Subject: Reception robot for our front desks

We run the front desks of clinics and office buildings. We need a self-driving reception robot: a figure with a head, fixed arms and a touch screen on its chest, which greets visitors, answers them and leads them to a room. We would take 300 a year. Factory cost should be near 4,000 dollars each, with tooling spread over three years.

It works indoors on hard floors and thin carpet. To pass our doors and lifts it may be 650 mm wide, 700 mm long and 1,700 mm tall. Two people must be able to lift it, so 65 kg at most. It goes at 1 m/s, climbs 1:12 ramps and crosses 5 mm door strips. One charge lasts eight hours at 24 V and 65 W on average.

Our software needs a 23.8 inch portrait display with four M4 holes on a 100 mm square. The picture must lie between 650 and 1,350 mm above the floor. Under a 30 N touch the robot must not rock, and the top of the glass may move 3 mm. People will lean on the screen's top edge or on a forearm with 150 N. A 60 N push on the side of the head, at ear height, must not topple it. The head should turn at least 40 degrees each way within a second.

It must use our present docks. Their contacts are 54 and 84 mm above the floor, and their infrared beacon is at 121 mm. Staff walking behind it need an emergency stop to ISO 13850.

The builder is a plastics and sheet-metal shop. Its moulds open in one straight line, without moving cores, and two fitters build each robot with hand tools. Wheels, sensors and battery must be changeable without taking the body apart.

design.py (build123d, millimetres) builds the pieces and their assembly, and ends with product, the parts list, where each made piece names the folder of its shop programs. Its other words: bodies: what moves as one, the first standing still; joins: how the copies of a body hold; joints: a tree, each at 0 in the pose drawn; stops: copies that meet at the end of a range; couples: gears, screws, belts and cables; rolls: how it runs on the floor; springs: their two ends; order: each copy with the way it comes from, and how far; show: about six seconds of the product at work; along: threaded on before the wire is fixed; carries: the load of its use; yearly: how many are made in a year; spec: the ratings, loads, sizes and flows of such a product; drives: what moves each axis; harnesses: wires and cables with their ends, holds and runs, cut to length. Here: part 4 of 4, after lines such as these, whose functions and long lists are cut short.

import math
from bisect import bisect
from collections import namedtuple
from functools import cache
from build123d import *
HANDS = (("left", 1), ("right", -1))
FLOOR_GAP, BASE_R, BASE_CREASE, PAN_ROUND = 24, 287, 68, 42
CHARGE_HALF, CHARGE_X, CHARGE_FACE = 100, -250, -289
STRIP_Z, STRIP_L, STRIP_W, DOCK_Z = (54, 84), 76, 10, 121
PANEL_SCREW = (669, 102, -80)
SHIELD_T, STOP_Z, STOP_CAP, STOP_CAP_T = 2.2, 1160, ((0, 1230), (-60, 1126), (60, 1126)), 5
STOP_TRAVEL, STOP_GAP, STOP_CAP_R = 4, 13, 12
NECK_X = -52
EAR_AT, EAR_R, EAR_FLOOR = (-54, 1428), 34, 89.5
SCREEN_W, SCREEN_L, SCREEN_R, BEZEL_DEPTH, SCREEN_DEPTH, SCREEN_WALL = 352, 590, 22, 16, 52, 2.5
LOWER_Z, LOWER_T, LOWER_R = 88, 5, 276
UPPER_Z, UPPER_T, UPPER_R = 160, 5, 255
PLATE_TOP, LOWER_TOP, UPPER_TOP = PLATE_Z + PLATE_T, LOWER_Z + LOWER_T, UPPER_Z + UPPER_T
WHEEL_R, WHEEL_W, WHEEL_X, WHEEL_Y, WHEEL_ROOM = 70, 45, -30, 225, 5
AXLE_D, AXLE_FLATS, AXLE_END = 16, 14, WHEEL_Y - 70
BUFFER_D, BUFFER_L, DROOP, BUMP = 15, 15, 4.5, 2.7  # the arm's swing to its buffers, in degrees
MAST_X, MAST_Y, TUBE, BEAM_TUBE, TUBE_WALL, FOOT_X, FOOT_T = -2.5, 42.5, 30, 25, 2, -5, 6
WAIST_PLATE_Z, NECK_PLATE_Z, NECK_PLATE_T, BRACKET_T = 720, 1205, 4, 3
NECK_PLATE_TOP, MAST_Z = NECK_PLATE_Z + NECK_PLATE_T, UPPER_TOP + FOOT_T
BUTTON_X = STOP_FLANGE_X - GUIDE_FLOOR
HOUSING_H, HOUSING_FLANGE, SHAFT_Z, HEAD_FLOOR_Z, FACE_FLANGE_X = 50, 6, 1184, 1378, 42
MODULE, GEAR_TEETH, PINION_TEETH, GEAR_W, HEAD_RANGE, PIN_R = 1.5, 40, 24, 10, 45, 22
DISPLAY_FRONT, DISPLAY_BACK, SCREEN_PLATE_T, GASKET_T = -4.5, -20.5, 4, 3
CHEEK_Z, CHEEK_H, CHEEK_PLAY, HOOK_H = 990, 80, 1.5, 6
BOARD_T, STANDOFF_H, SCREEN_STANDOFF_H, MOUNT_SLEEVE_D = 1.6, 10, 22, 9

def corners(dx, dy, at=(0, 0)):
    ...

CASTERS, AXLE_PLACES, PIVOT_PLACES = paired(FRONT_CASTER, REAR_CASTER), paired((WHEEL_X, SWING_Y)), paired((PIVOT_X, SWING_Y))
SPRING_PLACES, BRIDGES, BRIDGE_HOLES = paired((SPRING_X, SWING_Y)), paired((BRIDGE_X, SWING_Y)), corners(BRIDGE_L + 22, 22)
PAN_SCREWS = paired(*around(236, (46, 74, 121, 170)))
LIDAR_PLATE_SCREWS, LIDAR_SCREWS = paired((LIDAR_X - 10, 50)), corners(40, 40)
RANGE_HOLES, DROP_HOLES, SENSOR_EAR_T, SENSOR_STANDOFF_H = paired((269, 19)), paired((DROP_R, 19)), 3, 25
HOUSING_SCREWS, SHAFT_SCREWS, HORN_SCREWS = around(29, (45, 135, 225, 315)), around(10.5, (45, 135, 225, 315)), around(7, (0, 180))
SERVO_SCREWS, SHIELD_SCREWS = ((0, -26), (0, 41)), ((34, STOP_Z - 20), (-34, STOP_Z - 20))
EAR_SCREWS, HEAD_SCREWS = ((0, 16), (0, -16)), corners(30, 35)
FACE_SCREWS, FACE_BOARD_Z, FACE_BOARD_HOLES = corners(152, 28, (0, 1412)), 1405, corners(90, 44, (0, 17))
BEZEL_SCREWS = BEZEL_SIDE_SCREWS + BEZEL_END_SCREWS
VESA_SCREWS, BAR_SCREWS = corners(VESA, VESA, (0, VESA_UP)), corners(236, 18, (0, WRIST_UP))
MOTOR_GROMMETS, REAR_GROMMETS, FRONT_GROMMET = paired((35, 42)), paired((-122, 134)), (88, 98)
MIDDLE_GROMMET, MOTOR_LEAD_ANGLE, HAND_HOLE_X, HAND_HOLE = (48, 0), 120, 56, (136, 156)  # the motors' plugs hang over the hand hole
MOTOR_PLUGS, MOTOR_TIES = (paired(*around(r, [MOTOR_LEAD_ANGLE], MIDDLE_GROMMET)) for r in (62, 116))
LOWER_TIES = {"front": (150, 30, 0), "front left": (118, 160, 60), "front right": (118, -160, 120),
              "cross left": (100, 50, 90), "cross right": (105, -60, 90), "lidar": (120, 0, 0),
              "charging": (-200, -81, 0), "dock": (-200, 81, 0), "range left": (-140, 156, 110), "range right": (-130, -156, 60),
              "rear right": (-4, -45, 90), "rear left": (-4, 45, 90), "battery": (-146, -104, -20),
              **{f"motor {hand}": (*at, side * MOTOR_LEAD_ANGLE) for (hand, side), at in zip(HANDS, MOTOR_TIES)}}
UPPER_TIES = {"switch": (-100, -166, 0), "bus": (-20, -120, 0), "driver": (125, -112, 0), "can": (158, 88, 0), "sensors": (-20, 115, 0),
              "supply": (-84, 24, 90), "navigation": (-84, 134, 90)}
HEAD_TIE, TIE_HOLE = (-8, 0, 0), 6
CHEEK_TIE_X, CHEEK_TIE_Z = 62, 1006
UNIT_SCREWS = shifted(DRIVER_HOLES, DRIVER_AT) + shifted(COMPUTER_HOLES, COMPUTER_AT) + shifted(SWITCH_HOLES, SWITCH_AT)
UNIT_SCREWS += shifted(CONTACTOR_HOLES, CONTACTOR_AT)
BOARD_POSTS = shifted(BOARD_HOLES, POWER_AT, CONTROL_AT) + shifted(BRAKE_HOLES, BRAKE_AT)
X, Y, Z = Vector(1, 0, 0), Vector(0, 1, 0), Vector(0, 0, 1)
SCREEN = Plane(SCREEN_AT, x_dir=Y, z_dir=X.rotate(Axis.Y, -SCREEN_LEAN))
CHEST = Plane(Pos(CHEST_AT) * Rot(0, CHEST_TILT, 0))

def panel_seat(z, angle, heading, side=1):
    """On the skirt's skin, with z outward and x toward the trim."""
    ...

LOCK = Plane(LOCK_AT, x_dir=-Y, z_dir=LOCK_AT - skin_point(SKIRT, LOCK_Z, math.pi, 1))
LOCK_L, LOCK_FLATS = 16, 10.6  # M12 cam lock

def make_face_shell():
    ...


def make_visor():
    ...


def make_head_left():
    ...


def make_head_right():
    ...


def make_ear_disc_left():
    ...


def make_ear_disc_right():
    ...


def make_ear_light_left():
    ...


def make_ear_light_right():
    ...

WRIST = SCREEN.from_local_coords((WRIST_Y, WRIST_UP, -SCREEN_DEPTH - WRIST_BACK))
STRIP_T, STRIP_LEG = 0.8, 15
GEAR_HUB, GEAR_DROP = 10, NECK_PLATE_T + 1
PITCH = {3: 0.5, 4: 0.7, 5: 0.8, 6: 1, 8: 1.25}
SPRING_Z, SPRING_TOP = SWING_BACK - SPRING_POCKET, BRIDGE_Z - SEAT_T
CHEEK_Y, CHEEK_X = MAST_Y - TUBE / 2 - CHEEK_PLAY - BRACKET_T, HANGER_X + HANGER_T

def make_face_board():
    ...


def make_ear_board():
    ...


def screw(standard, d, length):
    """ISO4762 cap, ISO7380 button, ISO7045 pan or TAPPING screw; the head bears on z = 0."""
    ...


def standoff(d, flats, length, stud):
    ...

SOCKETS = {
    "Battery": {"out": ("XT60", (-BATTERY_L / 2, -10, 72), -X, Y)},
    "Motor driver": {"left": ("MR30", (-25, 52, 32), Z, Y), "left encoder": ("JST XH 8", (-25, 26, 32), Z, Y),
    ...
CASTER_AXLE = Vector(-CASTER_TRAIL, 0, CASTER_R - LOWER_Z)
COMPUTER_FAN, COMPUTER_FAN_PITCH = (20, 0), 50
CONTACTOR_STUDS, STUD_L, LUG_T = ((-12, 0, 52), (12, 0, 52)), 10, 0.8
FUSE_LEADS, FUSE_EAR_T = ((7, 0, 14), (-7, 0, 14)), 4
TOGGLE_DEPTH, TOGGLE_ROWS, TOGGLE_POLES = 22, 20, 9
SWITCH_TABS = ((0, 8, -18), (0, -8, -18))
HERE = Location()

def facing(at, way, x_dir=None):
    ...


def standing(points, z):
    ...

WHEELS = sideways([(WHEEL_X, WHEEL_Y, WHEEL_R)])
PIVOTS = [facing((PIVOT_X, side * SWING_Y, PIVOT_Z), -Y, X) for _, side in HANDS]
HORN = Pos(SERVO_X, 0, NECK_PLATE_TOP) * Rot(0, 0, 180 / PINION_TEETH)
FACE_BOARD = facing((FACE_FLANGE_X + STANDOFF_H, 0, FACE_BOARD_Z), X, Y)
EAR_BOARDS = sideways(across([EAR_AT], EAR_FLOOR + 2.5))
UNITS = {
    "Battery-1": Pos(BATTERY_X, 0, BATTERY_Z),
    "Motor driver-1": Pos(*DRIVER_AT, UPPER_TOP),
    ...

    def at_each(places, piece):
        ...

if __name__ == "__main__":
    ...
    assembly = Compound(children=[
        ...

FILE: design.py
        *at_each([FACE_BOARD * at for at in standing(FACE_BOARD_HOLES, -STANDOFF_H)], standoff(3, 5.5, STANDOFF_H, 5)),  # Face standoff
        FACE_BOARD * make_face_board(),  # Face board-1
        *at_each([FACE_BOARD * at for at in standing(FACE_BOARD_HOLES, BOARD_T)], screw("ISO7045", 3, 6)),  # Face board screw
        HERE * make_face_shell(),  # Face shell-1
        HERE * make_visor(),  # Visor-1
        *at_each([facing((FACE_FLANGE_X - BRACKET_T, y, z), -X) for y, z in FACE_SCREWS], screw("TAPPING", 2.9, 9.5)),  # Face screw
        HERE * make_head_left(),  # Head left-1
        HERE * make_head_right(),  # Head right-1
        *at_each([ear * at for ear in EAR_BOARDS for at in standing(HEAD_SCREWS, 0)], screw("ISO7045", 3, 6)),  # Head screw
        HERE * make_ear_disc_left(),  # Ear disc left-1
        HERE * make_ear_disc_right(),  # Ear disc right-1
        HERE * make_ear_light_left(),  # Ear light left-1
        HERE * make_ear_light_right(),  # Ear light right-1
        *at_each(EAR_BOARDS, make_ear_board()),  # Ear board
        *at_each([ear * at for ear in EAR_BOARDS for at in standing(EAR_SCREWS, BOARD_T)], screw("ISO7045", 3, 8)),  # Ear screw
    ])


# ---------------------------------------------------------------- wiring
# 24 V, 20 A: battery, fuse, power board J1. The dock strips (J3) and the jack (J4) charge it through diodes, ahead of the main switch (J10).
# 24 V, 12.5 A: J2, contactor, motor driver, which takes its orders over CAN. Each hub motor has its encoder lead to the driver,
#     and its phases through the brake board, whose relays short them whenever their coils are dead. The controller closes the
#     contactor (ENABLE), and lifts the short (RELEASE) only when the driver reports ready, as it enables it.
#     The push switch opens two phases of each motor: it then rolls freely, with a flat battery too, and cannot drive.
# 24 V, 0.5 A and 1.7 A at most: the stop button's first contact (J7) feeds the coils of contactor and brake relays (J8) and the
#     neck servo's converter, so it cuts all three drives at once. The controller reads the second contact.
# 24 V, 0.7 A: J6 to the navigation computer, which feeds lidar and fan.
# 12 V, 3.2 A: J5, up the right upright to the screen computer, which feeds display, camera, microphones, floor sensor, speakers and screen fan.
# 12 V, 0.5 A and 2.7 A stalled: through the control board to the neck servo.
# 5 V, 0.7 A: control board, range and drop sensors, sonar, dock receiver, and through the neck shaft to the face and ear boards.
SIGNAL_COLOURS = ("yellow", "green", "blue", "white", "orange", "violet", "grey", "brown", "pink", "turquoise")
MAST_TIES = range(250, 1100, 140)
DECK_OPEN, BOARDS_IN, MAST_ON = "Lidar plate screw-2", f"Board screw-{len(BOARD_POSTS)}", "Mast bolt-4"


def terminal(copy, by, at, out, row, **more):
    """A wire's end on a bought unit, given in the unit's own frame."""
    place = Plane(UNITS.get(copy, HERE) * Plane(at, row, out).location)
    return {"on": copy, "by": by, "at": place.origin, "out": place.z_dir, "row": place.x_dir, **more}


def socket(copy, name, **more):
    return terminal(copy, *SOCKETS[copy.rsplit("-", 1)[0]][name], **more)


def header(board, ref, copy=1, **more):
    return {"board": f"{board} board-{copy}", "ref": ref, **more}


def deck_tie(name, lift):
    """Above the deck, or with a negative lift below it."""
    plate, under, top = ("Lidar deck-1", LOWER_Z, LOWER_TOP) if name in LOWER_TIES else ("Upper deck-1", UPPER_Z, UPPER_TOP)
    x, y, angle = {**LOWER_TIES, **UPPER_TIES}[name]
    return {"tie": plate, "at": [x, y, lift + (top if lift > 0 else under)], "along": X.rotate(Axis.Z, angle)}


def mast_tie(side, z, off):
    """On an upright's front face, or with a negative off on its back."""
    return {"tie": f"Upright-{1 if side > 0 else 2}", "at": [MAST_X + math.copysign(TUBE / 2, off) + off, side * MAST_Y, z], "along": Z}


def mast_ties(side, off):
    return {f"t{k}": mast_tie(side, z, off) for k, z in enumerate(MAST_TIES, 1)}


def cheek_tie(hand, side):
    return {"tie": f"Screen cheek {hand}-1", "at": [CHEEK_TIE_X, side * (CHEEK_Y - 3), CHEEK_TIE_Z], "along": X, "after": "Cheek bolt-4"}


def in_screen(x, y, z):
    return SCREEN.from_local_coords((x, y, z))


def display_tape(x, y):
    return {"by": "tape", "on": "Display-1", "at": in_screen(x, y, DISPLAY_BACK - 1.5), "along": SCREEN.y_dir}


def pin_to_pin(first, second, size, amps, *nets):
    """A wire for each net, from pin 1 on; supplies are red and grounds black."""
    def kind(k, net):
        colour = "black" if "GND" in net else "red" if net.endswith("V") else None
        return [f"{size} {colour}", amps] if colour else [f"{size} {SIGNAL_COLOURS[k - 1]}", min(amps, 0.1)]
    return [[net, f"{first}.{k}", f"{second}.{k}", *kind(k, net)] for k, net in enumerate(nets, 1)]


def harness(name, after, ends, holds, runs, wires=(), cables=()):
    return {"name": name, "after": after, "ends": ends, "holds": holds, "runs": runs, "wires": list(wires), "cables": list(cables)}


def covered(cover, *via):
    return {"via": list(via), "cover": cover}


def ready_made(kind, d, first, second, amps):
    return {"kind": kind, "d": d, "from": first, "to": second, "amps": amps}


def phase_wires(first, second, hand, phases):
    return [[f"{hand.upper()}_{phase}", f"{first}.{n}", f"{second}.{n}", f"AWG18 silicone {SIGNAL_COLOURS[n - 1]}", 6.3]
            for n, phase in enumerate(phases, 1)]


FEEDBACK = ("+5V", "GND", "HALL_U", "HALL_V", "HALL_W", "ENC_A", "ENC_B", "TEMP")


def feedback_wires(first, second, start):
    """They follow the phases at the first end, and begin at pin start at the second."""
    return [[net, f"{first}.{n + 4}", f"{second}.{n + start}", f"AWG26 silicone {colour}", 0.05]
            for n, (net, colour) in enumerate(zip(FEEDBACK, ("red", "black", *SIGNAL_COLOURS)))]


def motor_leads(k, hand, side):
    """The motor's own lead ends under the lidar deck, in a plug that is reached from below; an extension goes on up."""
    way = X.rotate(Axis.Z, side * MOTOR_LEAD_ANGLE)

    def plug(out, mate):
        return {"by": "Mini-Fit 2x6", "at": [*MOTOR_PLUGS[k - 1], LOWER_Z - 13], "out": out, "row": Z.cross(way), "mates": f"{mate} {hand}.plug",
                "keyed": "numbered sleeve"}

    return [
        harness(f"Motor lead {hand}", f"Motor axle-{k}",
                {"motor": terminal(f"Motor axle-{k}", "lead", (WHEEL_X, side * AXLE_END, WHEEL_R), Y * -side, X, pitch=0.6),
                 "plug": plug(way, "Motor extension")}, {"tie": deck_tie(f"motor {hand}", -4)},
                [covered("sleeve", "motor", 80, "tie", 46, "plug")], phase_wires("motor", "plug", hand, "UVW") + feedback_wires("motor", "plug", 4)),
        harness(f"Motor extension {hand}", DECK_OPEN,
                {"plug": plug(-way, "Motor lead"), "phases": header("Brake", f"J{k + 1}", keyed="numbered sleeve", after=MAST_ON),
                 "encoder": socket("Motor driver-1", f"{hand} encoder", keyed="numbered sleeve", after=MAST_ON)},
                {"tie": {**mast_tie(side, MAST_Z + 30, 3.5), "after": MAST_ON}},
                [covered("sleeve", "plug", 195, [44, side * 8, 80], [46, side * 6, 100], [34, side * 40, 156], "tie"),
                 ["tie", 130, [52, side * 46, 226], "phases"], ["tie", 172, [50, side * 28, 220], [125, side * 24, 224], "encoder"]],
                phase_wires("plug", "phases", hand, "UVW") + feedback_wires("plug", "encoder", 1))]


def push_lead(k, hand, side):
    tabs = {name: terminal("Push switch-1", "spade 4.8", (-side * TOGGLE_POLES, row * TOGGLE_ROWS / 2, -TOGGLE_DEPTH), -Z, X, pitch=TOGGLE_POLES)
            for name, row in (("motor", 1), ("relay", -1))}
    return harness(
        f"Push lead {hand}", MAST_ON, {"board": header("Brake", f"J{k + 5}", keyed="wired alike"), **tabs},
        {"tie": {"tie": f"Upright-{k}", "at": [FOOT_X, side * (MAST_Y - TUBE / 2 - 3.5), MAST_Z + 42], "along": Z}},
        [["board", 165, [84, side * 62, 232], [24, side * 24, 244], "tie"], ["tie", 58, [-12, side * 17, 184], "motor"],
         ["tie", 78, [-24, side * 20, 178], "relay"]],
        [[f"{hand.upper()}_{net}", f"board.{n}", tab, f"AWG18 silicone {SIGNAL_COLOURS[n - 1]}", 6.3]
         for n, (net, tab) in enumerate((("U_RELAY", "relay.1"), ("U", "motor.1"), ("W", "motor.2"), ("W_RELAY", "relay.2")), 1)])


def sensor_ends(kind, first_header, *numbers):
    return {**{f"{kind}{k}": socket(f"{kind.title()} sensor-{k}", "out", keyed="numbered sleeve") for k in numbers},
            **{f"{kind}{k} plug": header("Control", f"J{first_header + k - 1}", keyed="numbered sleeve", after=MAST_ON) for k in numbers}}


def sensor_wires(kind, *numbers):
    return [wire for k in numbers for wire in pin_to_pin(f"{kind}{k} plug", f"{kind}{k}", "AWG26", 0.03, "+5V", "GND", f"{kind.upper()}{k}")]


UP_THE_MAST = ["t1", *[word for k in range(2, len(MAST_TIES) + 1) for word in (MAST_TIES.step + 1, f"t{k}")]]
RED_12, BLACK_12 = "AWG12 silicone red", "AWG12 silicone black"
HARNESSES = [
    harness("Battery lead", DECK_OPEN,
            {"pack": socket("Battery-1", "out", keyed="pins"), "bus": header("Power", "J1", keyed="sleeves", after="Terminal boot-2"),
             **{f"fuse{k}": terminal("Fuse holder-1", "lead", at, Z, X) for k, at in enumerate(FUSE_LEADS, 1)}},
            {"fork": {"at": [-214, -92, 122], "along": X}, "tie": deck_tie("battery", 5)},
            [["pack", 85, [-258, 2, 86], "fuse1"], ["pack", 125, [-252, -36, 107], [-242, -78, 119], "fork"],
             ["fuse2", 140, [-250, -22, 66], [-234, -50, 88], [-234, -80, 116], "fork"],
             ["fork", 76, "tie", 225, [-120, -116, 108], [-118, -128, 140], [-119, -130, 168], [-136, -118, 232], "bus"]],
            [["BATTERY", "pack.2", "fuse1.1", RED_12, 15], ["PACK", "fuse2.1", "bus.2", RED_12, 15], ["GND", "pack.1", "bus.1", BLACK_12, 15]]),
    harness("Switch lead", BOARDS_IN,
            {"bus": header("Power", "J10", out=-Y),
             **{f"switch{k}": terminal("Main switch-1", "spade 6.3", at, -Z, X) for k, at in enumerate(SWITCH_TABS, 1)}},
            {"tie": deck_tie("switch", 5)},
            [["bus", 95, [-143, -140, 177], [-128, -164, 172], "tie"], ["tie", 67, [-66, -162, 180], "switch1"], ["tie", 90, [-52, -166, 175], "switch2"]],
            [["PACK", "bus.1", "switch2.1", RED_12, 15], ["+24V", "switch1.1", "bus.2", RED_12, 15]]),
    harness("Drive supply", MAST_ON,
            {"bus": header("Power", "J2", keyed="pins"), "enable": header("Power", "J8"), "brake": header("Brake", "J1"),
             "driver": socket("Motor driver-1", "supply", keyed="sleeves"),
             "line": terminal("Contactor-1", "ring M5", CONTACTOR_STUDS[0], Y, Z),
             "load": terminal("Contactor-1", "ring M5", CONTACTOR_STUDS[1], Y, Z),
             "coil": terminal("Contactor-1", "lead", (-22, 10, 10), -X, Y)},
            {"t1": deck_tie("bus", 5), "t2": deck_tie("driver", 5),
             "mast": {"by": "tape", "on": "Mast foot-1", "at": [FOOT_X, 0, MAST_Z + 1.5], "along": X}},
            [["bus", 145, [-98, -104, 228], [-62, -116, 192], "t1", 147, "t2", 185, [190, -104, 195], [200, -72, 240], "driver"],
             ["enable", 115, [-85, -92, 205], [-56, -110, 182], "t1", 80, [4, -134, 172], [2, -155, 175], "coil"],
             ["enable", 160, [-82, -76, 203], [-48, -30, 177], [-30, -3, 173], "mast", 125, [45, 0, 182], [76, 0, 206], "brake"],
             ["t1", 110, [12, -118, 186], [30, -130, 215], "line"], ["load", 120, [62, -130, 212], [90, -116, 180], "t2"]],
            [["+24V", "bus.2", "line.1", RED_12, 12.5], ["DRIVE", "load.1", "driver.2", RED_12, 12.5], ["GND", "bus.1", "driver.1", BLACK_12, 12.5],
             *pin_to_pin("enable", "coil", "AWG24", 0.1, "COIL+", "COIL-"),
             ["COIL+", "enable.3", "brake.1", "AWG24 yellow", 0.07], ["BRAKE-", "enable.4", "brake.2", "AWG24 blue", 0.07]]),
    *[leads for k, (hand, side) in enumerate(HANDS, 1) for leads in (*motor_leads(k, hand, side), push_lead(k, hand, side))],
    *[harness(f"Driver lead {hand}", BOARDS_IN,
              {"relays": header("Brake", f"J{k + 3}"), "driver": socket("Motor driver-1", hand, keyed="numbered sleeve")}, {},
              [["relays", 110, [98, side * 42, 212], [125, side * 48, 230], "driver"]], phase_wires("relays", "driver", hand, ("U_IN", "V", "W_IN")))
      for k, (hand, side) in enumerate(HANDS, 1)],
    harness("Charging", DECK_OPEN,
            {"dock": header("Power", "J3", keyed="label", after=BOARDS_IN), "inlet": header("Power", "J4", keyed="label", after=BOARDS_IN),
             "jack": terminal("Charge socket-1", "solder", (0, 0, -13), -Z, X, pitch=4),
             **{f"strip{k}": terminal(f"Charge strip-{k}", "spade 6.3", (CHARGE_FACE + STRIP_LEG - 2, (STRIP_L - STRIP_T) / 2, z), X, Z)
                for k, z in enumerate(STRIP_Z, 1)}},
            {"tie": deck_tie("charging", 3.5), "fork": {"at": [-248, 6, 43], "along": Y},
             "top": {"at": [-128, -139, 180], "along": Z}},
            [["strip1", 44, "fork"], ["strip2", 75, [-246, 36, 66], "fork"], ["jack", 90, [-246, 52, 56], "fork"],
             covered("sleeve", "fork", 185, [-256, -48, 48], [-260, -58, 86], [-246, -80, 104], "tie",
                     162, [-178, -92, 98], [-160, -124, 104], [-132, -138, 142], "top"),
             ["top", 115, [-150, -136, 210], [-186, -116, 214], "dock"], ["top", 95, [-146, -132, 206], [-170, -116, 212], "inlet"]],
            [["DOCK", "strip2.1", "dock.1", "AWG18 red", 6], ["GND", "strip1.1", "dock.2", "AWG18 black", 6],
             ["JACK", "jack.1", "inlet.1", "AWG18 red", 3], ["GND", "jack.2", "inlet.2", "AWG18 black", 3]]),
    harness("Rear sensors", DECK_OPEN,
            {**sensor_ends("range", 2, 4, 5), "dock": socket("Dock receiver-1", "out"), "dock plug": header("Control", "J7", after=MAST_ON)},
            {"rear": deck_tie("dock", 2), "left": deck_tie("range left", 2), "right": deck_tie("range right", 2),
             "t1": deck_tie("rear right", 1.5), "t2": deck_tie("rear left", 1.5), "fork": {"at": [*REAR_GROMMETS[0], 180], "along": Z}},
            [*[[f"range{k}", 110, [-180, side * 194, 78], [-160, side * 196, 82], [-150, side * 188, 102], hand]
               for k, (hand, side) in enumerate(HANDS, 4)],
             ["left", 105, [-128, 136, 112], "fork"],
             ["right", 195, [-100, -124, 96], [-30, -108, 96], "t1", 92, "t2", 235, [-30, 108, 97], [-105, 128, 112], [-120, 132, 146], "fork"],
             ["dock", 122, [-246, 74, 118], "rear", 155, [-160, 98, 102], [-126, 128, 140], "fork"],
             ["fork", 80, [-142, 118, 208], "range4 plug"], ["fork", 90, [-152, 118, 210], "range5 plug"], ["fork", 105, [-164, 120, 212], "dock plug"]],
            sensor_wires("range", 4, 5) + pin_to_pin("dock plug", "dock", "AWG26", 0.01, "+5V", "GND", "IR1", "IR2", "IR3")),
    harness("Front sensors", DECK_OPEN, {**sensor_ends("range", 2, 1, 2, 3), **sensor_ends("drop", 13, 1, 2, 3, 4)},
            {"front": deck_tie("front", -2), "left": deck_tie("front left", -2), "right": deck_tie("front right", -2),
             "t1": deck_tie("cross right", -2), "t2": deck_tie("cross left", -2.5), "fork": {"at": [FRONT_GROMMET[0] - 4, FRONT_GROMMET[1], 112], "along": Z},
             "tie": {**deck_tie("sensors", 3.5), "after": MAST_ON}},
            [["range1", 135, [255, 0, 78], [200, 16, 79], "front", 74, [114, 24, 82], "t2"],
             ["drop1", 105, [222, 40, 77], "front"], ["drop2", 135, [222, -40, 77], [184, 12, 80], "front"],
             *[[f"range{k}", 95, [176, side * 186, 80], [136, side * 180, 84], hand] for k, (hand, side) in enumerate(HANDS, 2)],
             *[[f"drop{k}", 55, hand] for k, (hand, _) in enumerate(HANDS, 3)],
             ["right", 110, "t1", 115, "t2", 85, [92, 84, 76], "fork"], ["left", 100, [94, 116, 76], "fork"],
             covered("braid", "fork", 180, [83, 101, 168], [58, 115, 184], "tie"),
             *[["tie", 120 + 12 * k, [-80, 116, 196], [-98 - 11 * k, 108, 206], f"range{k} plug"] for k in (1, 2, 3)],
             *[["tie", 128 + 12 * k, [-80, 110, 204], [-98 - 11 * k, 94, 212], f"drop{k} plug"] for k in (1, 2, 3, 4)]],
            sensor_wires("range", 1, 2, 3) + sensor_wires("drop", 1, 2, 3, 4)),
    harness("Lidar lead", DECK_OPEN, {"lidar": socket("Lidar-1", "out"), "computer": socket("Navigation computer-1", "lidar", after=MAST_ON)},
            {"tie": deck_tie("lidar", 2)},
            [["lidar", 66, "tie", 300, [78, 30, 108], [88, 84, 130], [94, 97, 165], [122, 112, 204], [140, 144, 192], "computer"]],
            cables=[ready_made("USB cable", 3.5, "lidar", "computer", 0.4)]),
    harness("Board link", BOARDS_IN, {"power": header("Power", "J9"), "control": header("Control", "J1")},
            {}, [["power", 65, [-153, 0, 210], "control"]],
            pin_to_pin("power", "control", "AWG24", 0.7, "+12V", "GND", "+5V", "GND", "ENABLE", "STOP", "VBAT", "VDOCK", "VJACK", "RELEASE")),
    harness("Navigation", MAST_ON,
            {"power": header("Power", "J6"), "control": header("Control", "J8"),
             **{name: socket("Navigation computer-1", name) for name in ("supply", "serial")}},
            {"t1": deck_tie("supply", 2), "t2": deck_tie("navigation", 2.5)},
            [["power", 90, [-92, -16, 208], [-84, 0, 178], "t1", 120, [-78, 80, 176], "t2", 85, [-76, 176, 180], "supply"],
             ["control", 75, [-94, 96, 196], [-86, 114, 176], "t2", 70, [-72, 160, 178], "serial"]],
            pin_to_pin("power", "supply", "AWG20", 0.7, "NAV_24V", "GND")
            + pin_to_pin("control", "serial", "AWG26", 0.01, "GND", "NAV_TX", "NAV_RX")),
    harness("CAN", MAST_ON, {"control": header("Control", "J10"), "driver": socket("Motor driver-1", "can")},
            {"tie": deck_tie("can", 2.5)},
            [covered("twisted", "control", 290, [-80, 64, 205], [0, 72, 178], [60, 82, 180], [100, 83, 182], "tie", 120, [198, 88, 190], [200, 68, 220], "driver")],
            pin_to_pin("control", "driver", "AWG24", 0.05, "CANH", "CANL", "GND")),
    harness("Computer fan lead", "Fan screw-4",
            {"fan": terminal("Computer fan-1", "lead", (-30, 18, 8), -X, Y), "computer": socket("Navigation computer-1", "fan")}, {},
            [["fan", 50, [-16, 199, 222], "computer"]], pin_to_pin("computer", "fan", "AWG26", 0.1, "+12V", "GND")),

    harness("Mast power", "Button nut-1",
            {"feed": header("Power", "J5"), "loop": header("Power", "J7"), "screen": socket("Screen computer-1", "supply"),
             "stop": terminal("Stop button-1", "spade 2.8", (0, 0, -32), -Z, X, pitch=5)}, {**mast_ties(-1, -3.5), "cheek": cheek_tie("right", -1)},
            [["feed", 125, [-88, -64, 218], [-36, -44, 222], "t1"], ["loop", 122, [-88, -46, 212], [-36, -40, 220], "t1"], UP_THE_MAST,
             covered("twisted", "t6", 132, [-18, -22, 972], [15, -14, 974], [38, -16, 984], "cheek", 108, [125, -8, 996], "screen"),
             ["t7", 125, [-55, -32, 1118], [-66, -14, 1152], "stop"]],
            [["SCREEN_12V", "feed.2", "screen.1", "AWG18 red", 3.2], ["GND", "feed.1", "screen.2", "AWG18 black", 3.2]]
            + [[*wire[:4], 0.5] for wire in pin_to_pin("loop", "stop", "AWG24", 0.5, "STOP_FEED", "COIL+", "STOP", "GND")]),
    harness("Mast signals", "Button nut-1",
            {"network": socket("Navigation computer-1", "network"), "screen": socket("Screen computer-1", "network"),
             "j9": header("Control", "J9"), "sonar": socket("Sonar-1", "out", after="@front skirt"),
             "j11": header("Control", "J11"), "face": header("Face", "J1", after="Shaft screw-4"),
             "j12": header("Control", "J12"), "servo": socket("Neck servo-1", "bus")},
            {**mast_ties(1, -6.5), "t7": mast_tie(1, MAST_TIES[-1], -4.5), "cheek": cheek_tie("left", 1),
             "head": {"tie": "Head bracket-1", "at": [*HEAD_TIE[:2], HEAD_FLOOR_Z + BRACKET_T + 2], "along": X, "after": "Shaft screw-4"}},
            [["network", 165, [-24, 118, 250], [-26, 66, 215], "t1"], ["j9", 130, [-88, 70, 212], [-38, 46, 220], "t1"],
             ["j11", 122, [-88, 41, 212], [-38, 40, 220], "t1"], ["j12", 124, [-88, 26, 212], [-38, 36, 220], "t1"], UP_THE_MAST,
             covered("sleeve", "t2", 290, [-24, 20, 432], [20, 6, 436], [120, 0, 436], "sonar"),
             covered("sleeve", "t6", 139, [-22, 20, 974], [15, 10, 976], [38, 14, 986], "cheek", 79, "screen"),
             covered("twisted", "t7", 205, [-55, 52, 1122], [-92, 70, 1200], [-100, 58, 1230], "servo"),
             covered("braid", "t7", 390, [-50, 16, 1122], [NECK_X, 0, SHAFT_Z - 10], [NECK_X, 0, HEAD_FLOOR_Z], [-46, 0, 1402], "head"),
             ["head", 70, [18, 0, 1402], "face"]],
            pin_to_pin("j9", "sonar", "AWG26", 0.02, "+5V", "GND", "PING", "ECHO") + pin_to_pin("j12", "servo", "AWG24", 0.5, "GND", "+12V", "SERVO")
            + pin_to_pin("j11", "face", "AWG26 silicone", 0.3, "+5V", "GND", "HEAD_TX", "HEAD_RX"),
            [ready_made("Cat6 slim patch cable", 3.8, "network", "screen", 0.01)]),
    *[harness(f"Ear lead {hand}", "Shaft screw-4",
              {"face": header("Face", f"J{k + 1}", keyed="wired alike"), "ear": header("Ear", "J1", k, keyed="wired alike")}, {},
              [covered("twisted", "face", 175, [-10, side * 18, 1430], [-60, side * 30, 1432], "ear")],
              pin_to_pin("face", "ear", "AWG26", 0.06, "+5V", "EARS>GND"))
      for k, (hand, side) in enumerate(HANDS, 1)],
    *[harness(f"Display {name}", "Computer screw-4", {"display": socket("Display-1", name), "computer": socket("Screen computer-1", name)}, {},
              [["display", 61, "computer"]], cables=[ready_made(kind, 3.5, "display", "computer", amps)])
      for name, kind, amps in (("panel", "LVDS cable", 0.5), ("touch", "backlight and touch cable", 1.4))],
    *[harness(f"{module} lead", "Computer screw-4", {"module": socket(f"{module}-1", "out"), "computer": socket("Screen computer-1", name)},
              {"tape": display_tape(x, 220)},
              [covered("twisted", "module", 79, in_screen(x, 278, -26), "tape", 85, "computer")],
              pin_to_pin("computer", "module", "AWG28", 0.15, "+5V", "D-", "D+", "GND"))
      for module, name, x in (("Camera", "camera", -12), ("Microphone array", "microphones", 36))],
    harness("Floor sensor lead", "Computer screw-4", {"module": socket("Floor sensor-1", "out"), "computer": socket("Screen computer-1", "floor")},
            {"t1": display_tape(0, -220), "t2": display_tape(6, -75)},
            [covered("twisted", "module", 79, in_screen(0, -278, -26), "t1", 146, "t2", 100, "computer")],
            pin_to_pin("computer", "module", "AWG28", 0.05, "+5V", "D-", "D+", "GND")),
    harness("Speaker leads", "Computer screw-4",
            {"computer": socket("Screen computer-1", "speakers"),
             **{f"s{k}": terminal(f"Speaker-{k}", "solder", (0, 15, 5), Y, X, pitch=6) for k in (1, 2)}},
            {"tape": display_tape(30, -120)}, [covered("twisted", "computer", 142, "tape", 130, "s1"),
                                               covered("twisted", "tape", 168, in_screen(-20, -175, -30), "s2")],
            [[f"SPEAKER{k}{pole}", f"computer.{2 * k + n - 2}", f"s{k}.{n}", f"AWG26 {colour}", 0.6] for k in (1, 2)
             for n, pole, colour in ((1, "+", "red"), (2, "-", "black"))]),
    harness("Screen fan lead", "Computer screw-4",
            {"fan": terminal("Screen fan-1", "lead", (-8, 20, 5), Y, X), "computer": socket("Screen computer-1", "fan")}, {},
            [["fan", 130, in_screen(-35, -35, -34), "computer"]], pin_to_pin("computer", "fan", "AWG26", 0.05, "+12V", "GND"))]

# ---------------------------------------------------------------- the product
WHITE, SILVER, GREY, DARK = "#f2f2f4 paint", "#a9adb5 paint", "#6f7474 paint", "#3c3c3e paint"
STEEL, ALUMINIUM, SHEET_ALUMINIUM, FREE_STEEL = "mild steel S235", "aluminium 6061-T6", "aluminium 5052-H32", "free-cutting steel 11SMnPb30"


def both(*names):
    return [f"{name} {hand}" for name in names for hand, _ in HANDS]


def made(material, finish, *names):
    return {name: {"folder": name.lower().replace(" ", "_"), "material": material, "finish": finish} for name in names}


def standard(size, *names):
    return {name: {"bought": size} for name in names}


def unit(name, finish, grams, material, threads=()):
    return {"bought": name, "finish": finish, "grams": grams, "material": material, "threads": list(threads)}


def threads(d, points, start, end, male=False, pitch=None):
    return [{"male": male, "d": d, "pitch": pitch or PITCH[d], "from": [x, y, start], "to": [x, y, end]} for x, y in points]


def stud_threads(studs):
    return [thread for x, y, z in studs for thread in threads(5, [(x, y)], z, z + STUD_L, True)]


def hex_standoff(d, length, stud, grams):
    return unit(f"hex standoff M{d}x{length} male-female", "brass", grams, "brass",
                threads(d, CENTRE, 0, -stud, True) + threads(d, CENTRE, length, length - 2 * d))


def copies(name, last, first=1):
    return [f"{name}-{k}" for k in range(first, last + 1)]


def put(names, way=None, travel=40):
    step = {"put": [names] if isinstance(names, str) else names}
    return step if way is None else {**step, "from": way, "travel": travel}


def lead(names, *path):
    return {**put(names), "path": list(path)}


def group(name, *steps):
    return {"group": name, "steps": list(steps)}


def side_copies(name, each, side):
    return copies(name, each) if side > 0 else copies(name, 2 * each, each + 1)


CENTRE = [(0, 0)]
HUB_MOTOR = "5.5 inch brushless hub servo motor 24 V 150 W with tyre, Hall sensors and 1024 line encoder"
CASTER = "swivel plate castor, 65 mm polyurethane wheel, 50 kg"
SERVO = "serial bus servo 12 V 3 Nm, 345:1, magnetic encoder, with mounting plate"
STOP_BUTTON = "emergency stop button 22 mm to IEC 60947-5-5, push to latch and pull to release, 2 NC positive opening, 24 V 3 A"
CAM_LOCK = "quarter-turn cam lock M12 x 16"
PIECES = {
    **made("ABS", WHITE, "Base pan", "Base cover", "Charge panel", "Skirt front", "Skirt rear", "Door", "Yoke", "Face shell", "Bezel", "Screen tray",
           *both("Side panel", "Torso", "Head", "Arm inner", "Arm outer", "Forearm inner", "Forearm outer")),
    **made("ABS", SILVER, "Neck", "Back shield", *both("Waist")),
    **made("ABS", GREY, *both("Arm pad", "Forearm inset")),
    **made("ABS", DARK, "Collar", *both("Side trim")),
    **made("ABS", "white plastic", "Door frame"),
    **made("ABS", "black plastic", "Elbow spacer"),
    **made("acrylic", "#080809 plastic", "Visor"),
    **made("PA12", "white plastic", "Door tongue", "Door keeper", "Top block front", "Top block rear", "Waist tongue front",
           "Waist tongue rear", "Panel hook", *both("Front block", "Rear block", "Panel anchor")),
    **made("PA12", "black plastic", "Sonar bezel"),
    **made("PA12", "#c0281e plastic", "Stop cap"),  # red on yellow, to ISO 13850 and IEC 60947-5-5
    **made("resin", "black plastic", "Dock window"),
    **made("resin", "#e9e6fa plastic", *both("Ear disc")),
    **made("resin", "#8f8f96 plastic", *both("Ear light")),
    **made(STEEL, "zinc steel", "Bottom plate", "Lidar deck", "Battery strap", "Lidar plate", "Axle cap", "Battery stop", "Clevis",
           "Battery tray", "Spring bridge", "Switch bracket", "Push bracket", *both("Screen cheek")),
    **made(STEEL, "black paint", "Mast foot", "Upright", "Skirt stay", "Screen hanger", "Shoulder beam", "Shoulder plate", "Neck plate"),
    **made(SHEET_ALUMINIUM, "aluminium", "Upper deck", "Head bracket", "Computer plate"),
    **made(SHEET_ALUMINIUM, WHITE, "Wrist bar"),
    **made(ALUMINIUM, "aluminium", "Swing arm", "Mount sleeve", "Cover post", "Neck housing", "Neck shaft", "Neck gear"),
    **made(FREE_STEEL, "zinc steel", "Deck post", "Deck spacer"),
    **made("stainless steel 303", "stainless steel", "Pivot pin"),
    **made("spring steel", "steel", "Wheel spring"),
    **made("brass C260", "nickel", "Charge strip"),
    **made("acetal (POM)", "white plastic", "Neck pinion", "Spring seat", "Stop guide"),
    **made("foam", "black rubber", "Battery pad", "Display gasket"),
    **made("FR4", "green plastic", "Power board", "Control board", "Brake board", "Ear board"),
    **made("FR4", "black plastic", "Face board"),
    **made("PA12", "#f5c400 plastic", "Stop backplate"),
    # Machine screws without a locking nut are bought with a nylon locking patch
    **standard("ISO7380 M8x80", "Deck bolt"),
    **standard("ISO7380 M8x20", "Deck screw"),
    **standard("ISO7380 M6x16", "Pivot screw"),
    **standard("ISO7380 M5x12", "Shoulder screw", "Clevis screw"),
    **standard("ISO7380 M5x8", "Caster screw"),
    **standard("ISO7380 M4x16", "Mount screw"),
    **standard("ISO7380 M4x12", "Post screw", "Cover screw", "Seat screw"),
    **standard("ISO7380 M4x10", "Pan screw", "Skirt screw", "Stay screw", "Wrist screw", "Anchor screw"),
    **standard("ISO7380 M4x8", "Panel screw", "Unit screw", "Yoke screw", "Shield screw", "Lidar plate screw"),
    **standard("ISO7380 M4x6", "Strap screw", "Cam screw", "Bracket screw"),
    **standard("ISO4762 M8x25", "Mast bolt"),
    **standard("ISO4762 M6x16", "Cheek bolt"),
    **standard("ISO4762 M5x20", "Cap screw", "Bridge screw"),
    **standard("ISO4762 M4x10", "Housing screw"),
    **standard("ISO4762 M3x14", "Pinion screw"),
    **standard("ISO4762 M3x10", "Shaft screw", "Battery stop screw"),
    **standard("ISO7045 M3x20", "Fan screw"),
    **standard("ISO7045 M3x8", "Servo screw", "Ear screw", "Sensor screw", "Lidar screw"),
    **standard("ISO7045 M3x6", "Board screw", "Face board screw", "Computer screw", "Fuse screw", "Head screw"),
    **standard("TAPPING 3.9x19", "Elbow screw"),
    **standard("TAPPING 3.9x13", "Waist screw", "Arm screw", "Forearm screw", "Bar screw"),
    **standard("TAPPING 2.9x16", "Screen fan screw"),
    **standard("TAPPING 2.9x13", "Bezel screw", "Seam screw"),
    **standard("TAPPING 2.9x9.5", "Speaker screw", "Face screw"),
    **standard("ISO7040 M8", "Deck nut"),
    **standard("CLINCH M6", "Cheek nut"),
    **standard("CLINCH M4", "Wrist nut"),
    **standard("INSERT M4x6", "Anchor insert"),
    **standard("INSERT M4x4", "Paddle insert"),
    **standard("ISO4026 M4x5", "Paddle screw"),
    **standard("ISO4032 M5", "Terminal nut"),
    **standard("ISO4035 M8x1", "Socket nut"),
    **standard("BEARING 6805", "Bearing outer", "Bearing inner"),
    **standard("JACK 5.5x2.1", "Charge socket"),
    "Pan washer": unit("heavy washer DIN 7349 M4, 4.3 x 12 x 1.6", "zinc steel", 1.2, "steel"),
    "Stop pin": unit("slotted spring pin ISO 8752, 4 x 12", "blackened steel", 1, "spring steel"),
    **{name: unit("slotted spring pin ISO 8752, 3.5 x 8", "blackened steel", 0.4, "spring steel") for name in ("Clevis pin", "Housing pin")},
    "Gear key": unit("parallel key DIN 6885 A, 5 x 5 x 18", "steel", 3, "steel"),
    "Circlip": {**unit("circlip DIN 471, 25 x 1.2", "blackened steel", 2, "spring steel"), "flexible": True},
    "Terminal boot": unit("insulating boot for an M5 stud with a ring lug", "red rubber", 2, "rubber"),
    "Pivot bush": unit("oil-filled sintered bronze flanged bush 12 x 16 x 12", "bronze", 9, "sintered bronze"),
    "Bump stop": unit("rubber buffer 15 x 15 with M4 stud", "black rubber", 6, "rubber", threads(4, CENTRE, 0, -10, True)),
    "Sensor standoff": hex_standoff(3, SENSOR_STANDOFF_H, 5, 5),
    "Board standoff": hex_standoff(3, STANDOFF_H, 5, 2),
    "Face standoff": hex_standoff(3, STANDOFF_H, 5, 2),
    "Screen standoff": hex_standoff(4, SCREEN_STANDOFF_H, 8, 8),
    "Grommet": unit("open grommet for a 30 mm hole in 5 mm plate", "black rubber", 4, "rubber"),
    "Motor axle": unit(HUB_MOTOR, "steel", 1200, "steel"),
    "Motor wheel": unit(HUB_MOTOR, "black plastic", 1400, "aluminium"),
    "Caster plate": unit(CASTER, "zinc steel", 80, "steel"),
    "Caster fork": unit(CASTER, "zinc steel", 70, "steel"),
    "Caster wheel": unit(CASTER, "grey plastic", 45, "PA6"),
    "Battery": unit("lithium-ion battery pack 24 V 25 Ah with 30 A BMS protection and thermistor", "#1f6fd0 plastic", 4000, "PVC"),
    "Lidar": unit("2D lidar 905 nm, 20 m, 5 V 2 W, USB on a 4-pin socket", "black plastic", 190, "ABS", threads(3, LIDAR_SCREWS, 0, 6)),
    "Range sensor": unit("infrared range sensor 5 V 0.15 W", "black plastic", 6, "ABS"),
    "Drop sensor": unit("infrared drop sensor 5 V 0.03 W, switching at 100 mm", "black plastic", 6, "ABS"),
    "Floor sensor": unit("USB time-of-flight sensor, 8 x 8 zones, 45 degrees, 5 V 0.25 W", "black plastic", 2, "ABS"),
    "Sonar": unit("twin ultrasonic range sensor 5 V 0.1 W", "dark grey plastic", 10, "ABS"),
    "Dock receiver": unit("three-channel infrared docking receiver 5 V 0.05 W", "black plastic", 8, "ABS"),
    "Motor driver": unit("dual hub servo driver 24 V, 15 A a channel, CANopen", "black paint", 430, "aluminium"),
    "Navigation computer": unit("navigation computer 24 V 12 W, wide input, 8 GB, with nine-axis attitude sensor", "dark grey paint", 520, "aluminium",
                                threads(3, corners(COMPUTER_FAN_PITCH, COMPUTER_FAN_PITCH, COMPUTER_FAN), 40, 33)),
    "Computer fan": unit("fan 60 x 15, 12 V 1 W", "black plastic", 40, "PBT-GF30"),
    "Screen fan": unit("fan 40 x 10, 12 V 0.6 W", "black plastic", 15, "PBT-GF30"),
    "Fuse holder": unit("covered blade fuse holder with AWG12 leads and 20 A 32 V fuse", "black plastic", 20, "PA6"),
    "Contactor": unit("DC contactor 50 A, coil 24 V 2 W", "black plastic", 150, "PA6", stud_threads(CONTACTOR_STUDS)),
    "Main switch": unit("rocker switch KCD4, 24 V 30 A", "black plastic", 15, "PA6"),
    "Push switch": unit("toggle switch, four poles on-off, 24 V 15 A, M12 bush", "black plastic", 45, "PA6", threads(12, CENTRE, 0, 11, True, 1)),
    "Stop button": unit(STOP_BUTTON, "black plastic", 28, "PA6", threads(22, CENTRE, 0, -14, True, 1)),
    "Stop plunger": unit(STOP_BUTTON, "red plastic", 6, "PA6"),
    "Button nut": unit("panel nut M22x1", "black plastic", 2, "PA6", threads(22, CENTRE, 0, 4, pitch=1)),
    "Neck servo": unit(SERVO, "black plastic", 65, "aluminium", threads(3, SERVO_SCREWS, 0, 4)),
    "Servo horn": unit(SERVO, "aluminium", 5, "aluminium", threads(3, HORN_SCREWS, -GEAR_DROP, 0)),
    "Display": unit("23.8 inch open-frame touch display 12 V 20 W, LVDS, VESA 100", "#16202c plastic", 3600,
                    "steel", threads(4, VESA_SCREWS, DISPLAY_BACK, DISPLAY_BACK + 8)),
    "Screen computer": unit("interaction computer 12 V 8 W with touch controller and audio amplifier", "aluminium", 240, "aluminium"),
    "Camera": unit("2 megapixel USB camera module 5 V 0.7 W", "black plastic", 4, "ABS"),
    "Microphone array": unit("four-microphone USB array 5 V 0.4 W", "black plastic", 6, "ABS"),
    "Speaker": unit("boxed loudspeaker 8 ohm 3 W", "black plastic", 40, "ABS"),
    "Door lock": unit(CAM_LOCK, "chrome", 9, "zinc", threads(12, CENTRE, 0, -LOCK_L, True, 1)),
    "Lock plug": unit(CAM_LOCK, "chrome", 7, "zinc", threads(4, CENTRE, -LOCK_L - 2, 6 - LOCK_L)),
    **{name: unit("panel nut M12x1", "zinc steel", 2, "steel", threads(12, CENTRE, 0, 3, pitch=1)) for name in ("Lock nut", "Switch nut")},
    "Lock cam": unit("flat tongue for a cam lock", "zinc steel", 14, "steel")}

BODIES = {
    "chassis": ["Bottom plate-1"],
    "head": ["Neck shaft-1", "Neck gear-1", "Stop pin-1", "Gear key-1", "Circlip-1", "Head bracket-1", "Face board-1", "Face shell-1", "Visor-1",
             *copies("Bearing inner", 2), *copies("Ear board", 2), *[f"{name}-1" for name in both("Head", "Ear disc", "Ear light")],
             *[copy for name in ("Shaft screw", "Face standoff", "Face board screw", "Face screw", "Ear screw") for copy in copies(name, 4)],
             *copies("Head screw", 8)],
    "pinion": ["Servo horn-1", "Neck pinion-1", *copies("Pinion screw", 2)],
    "stop paddle": ["Stop plunger-1", "Stop cap-1", "Paddle insert-1", "Paddle screw-1"],
    "lock cam": ["Lock plug-1", "Lock cam-1", "Cam screw-1"]}
JOINTS = [
    {"name": "head turn", "type": "hinge", "on": "chassis", "moves": "head", "at": [NECK_X, 0, NECK_PLATE_TOP + HOUSING_H / 2],
     "axis": Z, "range": [-HEAD_RANGE, HEAD_RANGE]},
    {"name": "neck servo", "type": "hinge", "on": "chassis", "moves": "pinion", "at": HORN.position, "axis": Z},
    {"name": "stop", "type": "slide", "on": "chassis", "moves": "stop paddle", "at": [BUTTON_X, 0, STOP_Z], "axis": X, "range": [0, STOP_TRAVEL],
     "holds_by": ["Stop button-1", "Stop plunger-1"]},
    {"name": "door lock", "type": "hinge", "on": "chassis", "moves": "lock cam", "at": LOCK.offset(-LOCK_L / 2).origin, "axis": LOCK.z_dir,
     "range": [0, 90], "holds_by": ["Door lock-1", "Lock plug-1"]}]
DRIVES = [{"joint": "head turn", "by": ["Neck servo-1", "Servo horn-1"], "rated": 1.5, "peak": 4.5, "speed": 60}]
SPRINGS, STOPS, ROLLERS = [], [], []
for k, (hand, side) in enumerate(HANDS, 1):
    BODIES[f"{hand} swing arm"] = [*[f"{name}-{k}" for name in ("Swing arm", "Motor axle", "Axle cap")],
                                   *side_copies("Pivot bush", 2, side), *side_copies("Cap screw", 4, side)]
    BODIES[f"{hand} wheel"] = [f"Motor wheel-{k}"]
    JOINTS += [
        {"name": f"{hand} suspension", "type": "hinge", "on": "chassis", "moves": f"{hand} swing arm",
         "at": PIVOTS[k - 1].position, "axis": Y, "range": [-DROOP, BUMP]},
        {"name": f"{hand} wheel", "type": "hinge", "on": f"{hand} swing arm", "moves": f"{hand} wheel", "at": WHEELS[k - 1].position, "axis": Y}]
    DRIVES.append({"joint": f"{hand} wheel", "by": [f"Motor axle-{k}", f"Motor wheel-{k}"], "rated": 5, "peak": 13, "speed": 820})
    ROLLERS.append([f"{hand} wheel", f"Motor wheel-{k}"])
    STOPS += [{"joint": f"{hand} suspension", "at": -DROOP, "between": [f"Swing arm-{k}", f"Bump stop-{k + 2}"]},
              {"joint": f"{hand} suspension", "at": BUMP, "between": [f"Swing arm-{k}", f"Bump stop-{k}"]}]
    SPRINGS.append({"copy": f"Wheel spring-{k}", "from": [f"{hand} swing arm", [*SPRING_PLACES[k - 1], SPRING_Z]],
                    "to": ["chassis", [*SPRING_PLACES[k - 1], SPRING_TOP]]})
for k, at in enumerate(CASTERS, 1):
    BODIES[f"caster fork {k}"], BODIES[f"caster wheel {k}"] = [f"Caster fork-{k}"], [f"Caster wheel-{k}"]
    JOINTS += [
        {"name": f"caster swivel {k}", "type": "hinge", "on": "chassis", "moves": f"caster fork {k}", "at": [*at, LOWER_Z - 11], "axis": Z},
        {"name": f"caster roll {k}", "type": "hinge", "on": f"caster fork {k}", "moves": f"caster wheel {k}",
         "at": Vector(*at, LOWER_Z) + CASTER_AXLE, "axis": Y}]
    ROLLERS.append([f"caster roll {k}", f"Caster wheel-{k}"])

BONDED = {  # solvent cement between ABS pieces, acrylic adhesive elsewhere
    "Skirt rear": ["Door frame", "Top block rear", "Waist tongue rear", *both("Rear block", "Side trim")],
    "Skirt front": ["Sonar bezel", "Top block front", "Waist tongue front", *both("Front block")],
    **{f"Side trim {hand}": [f"Panel anchor {hand}"] for hand, _ in HANDS},
    "Door": ["Door tongue"], "Door frame": ["Door keeper"], "Charge panel": ["Dock window"], "Collar": ["Neck"], "Face shell": ["Visor"]}
TAPED = {
    "Sonar bezel": ["Sonar"], "Dock window": ["Dock receiver"], "Battery strap": ["Battery pad"], "Yoke": ["Collar"],
    "Bezel": ["Display gasket", "Camera", "Microphone array", "Floor sensor"], "Back shield": ["Stop backplate"],
    **{f"{base} {hand}": [f"{name} {hand}" for name in names] for hand, _ in HANDS
       for base, *names in (("Arm outer", "Arm pad"), ("Forearm outer", "Forearm inset"), ("Head", "Ear disc", "Ear light"))}}
JOINS = [
    *[[f"{name}-1", f"{base}-1", "glue"] for base, names in (*BONDED.items(), *TAPED.items()) for name in names],
    *[[strip, "Charge panel-1", "glue"] for strip in copies("Charge strip", 2)],
    *[[upright, f"{name}-1", "weld"] for upright in copies("Upright", 2) for name in ("Mast foot", "Skirt stay", "Screen hanger", "Shoulder beam", "Neck plate")],
    *[[plate, "Shoulder beam-1", "weld"] for plate in copies("Shoulder plate", 2)],
    ["Battery pad-2", "Battery tray-1", "glue"],
    *[[copy, f"Side panel {hand}-1", "glue"] for hand, side in HANDS for copy in side_copies("Panel hook", 3, side)],
    *[[f"Anchor insert-{k}", f"Panel anchor {hand}-1", "press"] for k, (hand, _) in enumerate(HANDS, 1)],
    *[[copy, f"{base}-{k}", "press"] for name, base in (("Pivot bush", "Swing arm"), ("Clevis pin", "Clevis"))
      for k, (_, side) in enumerate(HANDS, 1) for copy in side_copies(name, 2, side)],
    *[[copy, "Screen tray-1", "press"] for copy in copies("Mount sleeve", 4)],
    *[[copy, "Contactor-1", "press"] for copy in copies("Terminal boot", 2)],
    *[[copy, f"Screen cheek {hand}-1", "press"] for hand, side in HANDS for copy in side_copies("Cheek nut", 2, side)],
    *[[copy, "Wrist bar-1", "press"] for copy in copies("Wrist nut", 4)],
    *[[copy, "Neck housing-1", "press"] for copy in ("Bearing outer-1", *copies("Housing pin", 2))],
    ["Bearing inner-2", "Neck shaft-1", "press"], ["Stop pin-1", "Neck gear-1", "press"], ["Paddle insert-1", "Stop cap-1", "press"],
    ["Circlip-1", "Neck shaft-1", "snap"], ["Main switch-1", "Switch bracket-1", "snap"]]


def suspension_steps(k, hand, side):
    return [
        group(f"{hand} swing arm", put(f"Swing arm-{k}"), put(f"Pivot bush-{2 * k - 1}", Y), put(f"Pivot bush-{2 * k}", -Y), put(f"Pivot pin-{k}", Y, 60)),
        group(f"{hand} pivot", put(f"Clevis-{k}"), put(side_copies("Clevis pin", 2, side), -Z), put(f"@{hand} swing arm", Z),
              put(f"Pivot screw-{2 * k - 1}", -Y), put(f"Pivot screw-{2 * k}", Y)),
        put(f"Bump stop-{k + 2}", Z), put(f"@{hand} pivot", Z, 70), put(side_copies("Clevis screw", 4, side), -Z)]


def spring_steps(k, hand, side):
    return [
        group(f"{hand} bridge", put(f"Spring bridge-{k}"), put([f"Spring seat-{k}", f"Bump stop-{k}"], -Z), put(f"Seat screw-{k}", Z)),
        put(f"Wheel spring-{k}", Z, 100), put(f"@{hand} bridge", Z, 80), put(side_copies("Bridge screw", 4, side), Z, 90)]


def drive_steps(k, hand, side):
    return [put([f"Motor axle-{k}", f"Motor wheel-{k}"], -Z, 150), put(f"Axle cap-{k}", -Z, 80), put(side_copies("Cap screw", 4, side), -Z, 90)]


def trim_steps(k, hand, side):
    return [group(f"{hand} anchor", put(f"Panel anchor {hand}-1"), put(f"Anchor insert-{k}", panel_seat(*PANEL_SCREW, side).z_dir)),
            group(f"{hand} trim", put(f"Side trim {hand}-1"), put(f"@{hand} anchor", Y * -side, 150)),
            lead(f"@{hand} trim", (20, -10 * side, 0), (30, -15 * side, 45), X * 400)]


def panel_steps(k, hand, side):
    """The panel is laid on a little high and to the rear, slid down onto its sill, and then forward round the skirt."""
    return [group(f"{hand} panel", put(f"Side panel {hand}-1"), put(side_copies("Panel hook", 3, side), Y * -side, 150)),
            {**lead(f"@{hand} panel", (0, -1.5 * side, 11), Y * 180 * side), "turn": {"at": [15, 0, 0], "axis": Z * side, "angle": 2.5}},
            put(f"Anchor screw-{k}", panel_seat(*PANEL_SCREW, side).z_dir)]


def cheek_steps(k, hand, side):
    return [group(f"{hand} cheek", put(f"Screen cheek {hand}-1"), put(side_copies("Cheek nut", 2, side), X, 180))]


def arm_steps(k, hand, side):
    """The arm is built up from the wrist; the play of its elbow and shoulder screws takes up the tolerances of mast and screen."""
    out = Y * side
    return [
        put(f"Forearm inner {hand}-1", out, 150), put(side_copies("Wrist screw", 2, side), out, 150), put(f"Forearm outer {hand}-1", out, 130),
        put(side_copies("Forearm screw", 2, side), out, 130), put(f"Forearm inset {hand}-1", out, 100), put(f"Elbow spacer-{k}", out, 80),
        put(f"Arm inner {hand}-1", out, 160), put(side_copies("Elbow screw", 2, side), out, 80), put(side_copies("Shoulder screw", 4, side), out, 160),
        put(f"Arm outer {hand}-1", out, 130), put(side_copies("Arm screw", 2, side), out, 100), put(f"Arm pad {hand}-1", out, 80)]


def ear_steps(k, hand, side):
    out = Y * side
    return [put(f"Head {hand}-1", out, 300), put(side_copies("Head screw", 4, side), out, 60), put(f"Ear board-{k}", out, 60),
            put(side_copies("Ear screw", 2, side), out, 60), put(f"Ear light {hand}-1", out), put(f"Ear disc {hand}-1", out)]


def each_side(steps):
    return [step for k, (hand, side) in enumerate(HANDS, 1) for step in steps(k, hand, side)]


REARWARD = -SCREEN.z_dir
ORDER = [
    put("Bottom plate-1"), *each_side(suspension_steps), put(copies("Deck spacer", 10), Z, 120),
    group("charging", put("Charge panel-1"), put(copies("Charge strip", 2), -X), put("Charge socket-1", -X), put("Socket nut-1", X),
          put("Dock window-1", -X), put("Dock receiver-1", X)),
    group("lidar", put("Lidar plate-1"), put("Lidar-1", Z), put(copies("Lidar screw", 4), -Z)),
    group("lidar deck", put("Lidar deck-1"), put(copies("Grommet", 9, 6), Z),
          put(copies("Cover post", 4), Z), put(copies("Post screw", 4), -Z, 60), put(copies("Sensor standoff", 10), -Z, 60)),
    put("@lidar deck", Z, 160), put(copies("Deck bolt", 10), -Z, 90), put(copies("Deck nut", 4), Z, 80), put(copies("Deck post", 6), Z, 80),
    *each_side(spring_steps),
    group("tray", put("Battery tray-1"), put("Battery pad-2", -X, 220)), put("@tray", Z, 140),
    put("Battery-1", -X, 260), put("Battery stop-1", Z, 140), put(copies("Battery stop screw", 2), Z, 140),
    put("Fuse holder-1", -X, 60), put(copies("Fuse screw", 2), -X, 60),
    group("strap", put("Battery strap-1"), put("Battery pad-1", -Z, 60)), put("@strap", Z, 100), put(copies("Strap screw", 4), Z, 100),
    # All that wears goes in from below, and is changed that way.
    *[put([f"Caster plate-{k}", f"Caster fork-{k}", f"Caster wheel-{k}"], -Z, 100) for k in range(1, 5)], put(copies("Caster screw", 16), -Z, 100),
    *each_side(drive_steps), put(copies("Range sensor", 5) + copies("Drop sensor", 4), -Z, 100), put(copies("Sensor screw", 18), -Z, 100),
    put("@lidar", -Z, 140), put(copies("Lidar plate screw", 2), -Z, 100),
    # The base is wired now, while its deck lies open. The leads' free ends are fed through the upper deck as it is lowered.
    put("Base cover-1", Z, 110), put(copies("Cover screw", 4), Z),
    group("upper deck", put("Upper deck-1"), put(copies("Grommet", 5), Z)), put("@upper deck", Z, 70), put(copies("Deck screw", 2), Z),
    group("switch", put("Switch bracket-1"), put("Main switch-1", Z)), put("@switch", Z, 90),
    put(["Motor driver-1", "Navigation computer-1", "Contactor-1"], Z, 90), put(copies("Unit screw", len(UNIT_SCREWS)), Z, 90),
    put("Computer fan-1", Z), put(copies("Fan screw", 4), Z, 50),
    put(copies("Board standoff", len(BOARD_POSTS)), Z, 90), put(["Power board-1", "Control board-1", "Brake board-1"], Z, 90),
    put(copies("Board screw", len(BOARD_POSTS)), Z, 90),
    put("@charging", -X, 60), put(copies("Panel screw", 2), -X),
    group("neck shaft", put("Neck shaft-1"), put(["Bearing outer-2", "Bearing inner-2"], -Z, 90)),
    group("neck bearings", put("Neck housing-1"), put(["Bearing outer-1", "Bearing inner-1"], -Z), put(copies("Housing pin", 2), -Z),
          put("@neck shaft", Z, 90), put("Gear key-1", X)),
    group("neck gear", put("Neck gear-1"), put("Stop pin-1", Z)),
    group("mast", put("Mast foot-1"), put(copies("Upright", 2), Z), put("Skirt stay-1", X, 200), put("Screen hanger-1", X, 200),
          put("Shoulder beam-1", -X, 100), put("Shoulder plate-1", Y), put("Shoulder plate-2", -Y), put("Neck plate-1", Z, 90)),
    group("push switch", put("Push bracket-1"), put("Push switch-1", -Z, 100), put("Switch nut-1", Z)),
    put("@mast", Z, 100), put("@push switch", Z, 90), put(copies("Bracket screw", 2), Z, 90), put(copies("Mast bolt", 4), Z),
    put(copies("Terminal nut", 2), Z), put(copies("Terminal boot", 2), Z), put("Base pan-1", -Z, 80),
    put(copies("Pan washer", len(PAN_SCREWS)), -Z), put(copies("Pan screw", len(PAN_SCREWS)), -Z),
    put("@neck bearings", Z), put(copies("Housing screw", 4), Z, 180),
    lead("@neck gear", -Z * 33, Y * 100, -X * 150), lead("Circlip-1", -Z * 20, Y * 100, -X * 150),
    put(["Neck servo-1", "Servo horn-1"], Z, 190), put(copies("Servo screw", 2), -Z, 30), put("Neck pinion-1", -Z), put(copies("Pinion screw", 2), -Z),
    put("Stop guide-1", -X), put(["Stop button-1", "Stop plunger-1"], -X, 90), put("Button nut-1", X, 45),
    group("rear skirt", put("Skirt rear-1"), put("Door frame-1", X, 300), put("Door-1", -X, 200), put("Door tongue-1", X, 300),
          put("Door keeper-1", X, 300), put(["Door lock-1", "Lock plug-1"], LOCK.z_dir), put("Lock nut-1", -LOCK.z_dir),
          put("Lock cam-1", -LOCK.z_dir), put("Cam screw-1", -LOCK.z_dir),
          put(["Rear block left-1", "Rear block right-1", "Top block rear-1", "Waist tongue rear-1"], X, 250)),
    group("front skirt", put("Skirt front-1"), put("Sonar bezel-1", X, 80), put("Sonar-1", -X, 250),
          put(["Front block left-1", "Front block right-1", "Top block front-1", "Waist tongue front-1"], -X, 250)),
    put("@rear skirt", -X, 520), *each_side(trim_steps), put("@front skirt", X, 320),
    put(copies("Stay screw", 2), Z, 200), put(copies("Skirt screw", 4), Z, 400), *each_side(panel_steps),
    put("Yoke-1", Z, 520), put(copies("Yoke screw", 2), CHEST.z_dir), put("Collar-1", Z, 300), put("Neck-1", Z, 160),
    group("screen back", put("Screen tray-1"), put([*copies("Mount sleeve", 4), "Speaker-1", "Speaker-2", "Screen fan-1"], SCREEN.z_dir),
          put(copies("Speaker screw", 4) + copies("Screen fan screw", 4), SCREEN.z_dir)),
    *each_side(cheek_steps),
    group("wrist bar", put("Wrist bar-1"), *[lead(side_copies("Wrist nut", 2, side), Y * -20 * side, REARWARD * 40) for _, side in HANDS]),
    group("screen", put("Bezel-1"), put("Display gasket-1", REARWARD), put("Camera-1", REARWARD),
          put("Microphone array-1", REARWARD), lead("Floor sensor-1", SCREEN.y_dir * 3, REARWARD * 40), put("Display-1", REARWARD),
          put("Computer plate-1", REARWARD), put(copies("Screen standoff", 4), REARWARD), put("Screen computer-1", REARWARD),
          put(copies("Computer screw", 4), REARWARD),
          put("@screen back", REARWARD, 60), put(copies("Bezel screw", len(BEZEL_SCREWS)), REARWARD, 60),
          put("@left cheek", REARWARD), put("@right cheek", REARWARD), put(copies("Mount screw", 4), REARWARD),
          put("@wrist bar", REARWARD), put(copies("Bar screw", 4), REARWARD)),
    lead("@screen", Z * (HOOK_H + 1), X * 320), put(copies("Cheek bolt", 4), -X, 200),
    put("Waist left-1", Y, 300), put("Waist right-1", -Y, 300), put(copies("Seam screw", 2), -Y, 150),
    put(copies("Waist screw", 2), Y, 60), put(copies("Waist screw", 4, 3), -Y, 60),
    put("Torso left-1", Y, 300), put("Torso right-1", -Y, 300), put(copies("Seam screw", 5, 3), -Y, 200), *each_side(arm_steps),
    group("paddle", put("Stop cap-1"), put("Paddle insert-1", Y, 120)),
    put("Back shield-1", -X, 220), put(copies("Shield screw", 2), -X), put("Stop backplate-1", -X, 80),
    put("@paddle", -X, 160), put("Paddle screw-1", Y, 120),
    group("face", put("Head bracket-1"), put(copies("Face standoff", 4), X), put("Face board-1", X), put(copies("Face board screw", 4), X),
          put("Face shell-1", X, 60), put(copies("Face screw", 4), -X), put("Visor-1", X)),
    put("@face", Z, 100), put(copies("Shaft screw", 4), Z, 150), *each_side(ear_steps)]

product = {
    "name": "Reception robot with a touch screen chest",
    "yearly": 300,
    "pieces": PIECES,
    "bodies": BODIES,
    "joins": JOINS,
    "joints": JOINTS,
    "stops": STOPS,
    "springs": SPRINGS,
    "couples": [{"follows": "neck servo", "drive": "head turn", "ratio": -GEAR_TEETH / PINION_TEETH, "between": ["Neck pinion-1", "Neck gear-1"]}],
    "drives": DRIVES,
    "rolls": {"along": X, "wheels": ROLLERS},
    "harnesses": HARNESSES,
    "order": ORDER,
    "show": [{"move": {"roll": 400}, "seconds": 1.5}, {"light": True, "seconds": 0.5}, {"move": {"head turn": -HEAD_RANGE}, "seconds": 1},
             {"move": {"head turn": HEAD_RANGE}, "seconds": 1.5}, {"move": {"head turn": 0, "roll": 900}, "seconds": 2}],
    "carries": [{"on": ["Display-1"], "newtons": 30, "way": REARWARD}],
    "spec": {"size": [None, 2 * BASE_R, 1520], "grams": 50000, "volts": 24, "watts": 65, "run_hours": 8,
             # A visitor leans on the screen or a forearm, or pushes the head.
             "loads": [{"on": "Bezel-1", "newtons": 150, "way": -Z, "at": SCREEN.from_local_coords((0, SCREEN_L / 2, -BEZEL_DEPTH / 2))},
                       {"on": "Forearm inner left-1", "newtons": 150, "way": -Z, "at": WRIST},
                       {"on": "Head left-1", "newtons": 60, "way": -Y, "at": [EAR_AT[0], EAR_FLOOR, EAR_AT[1]]}]},
}
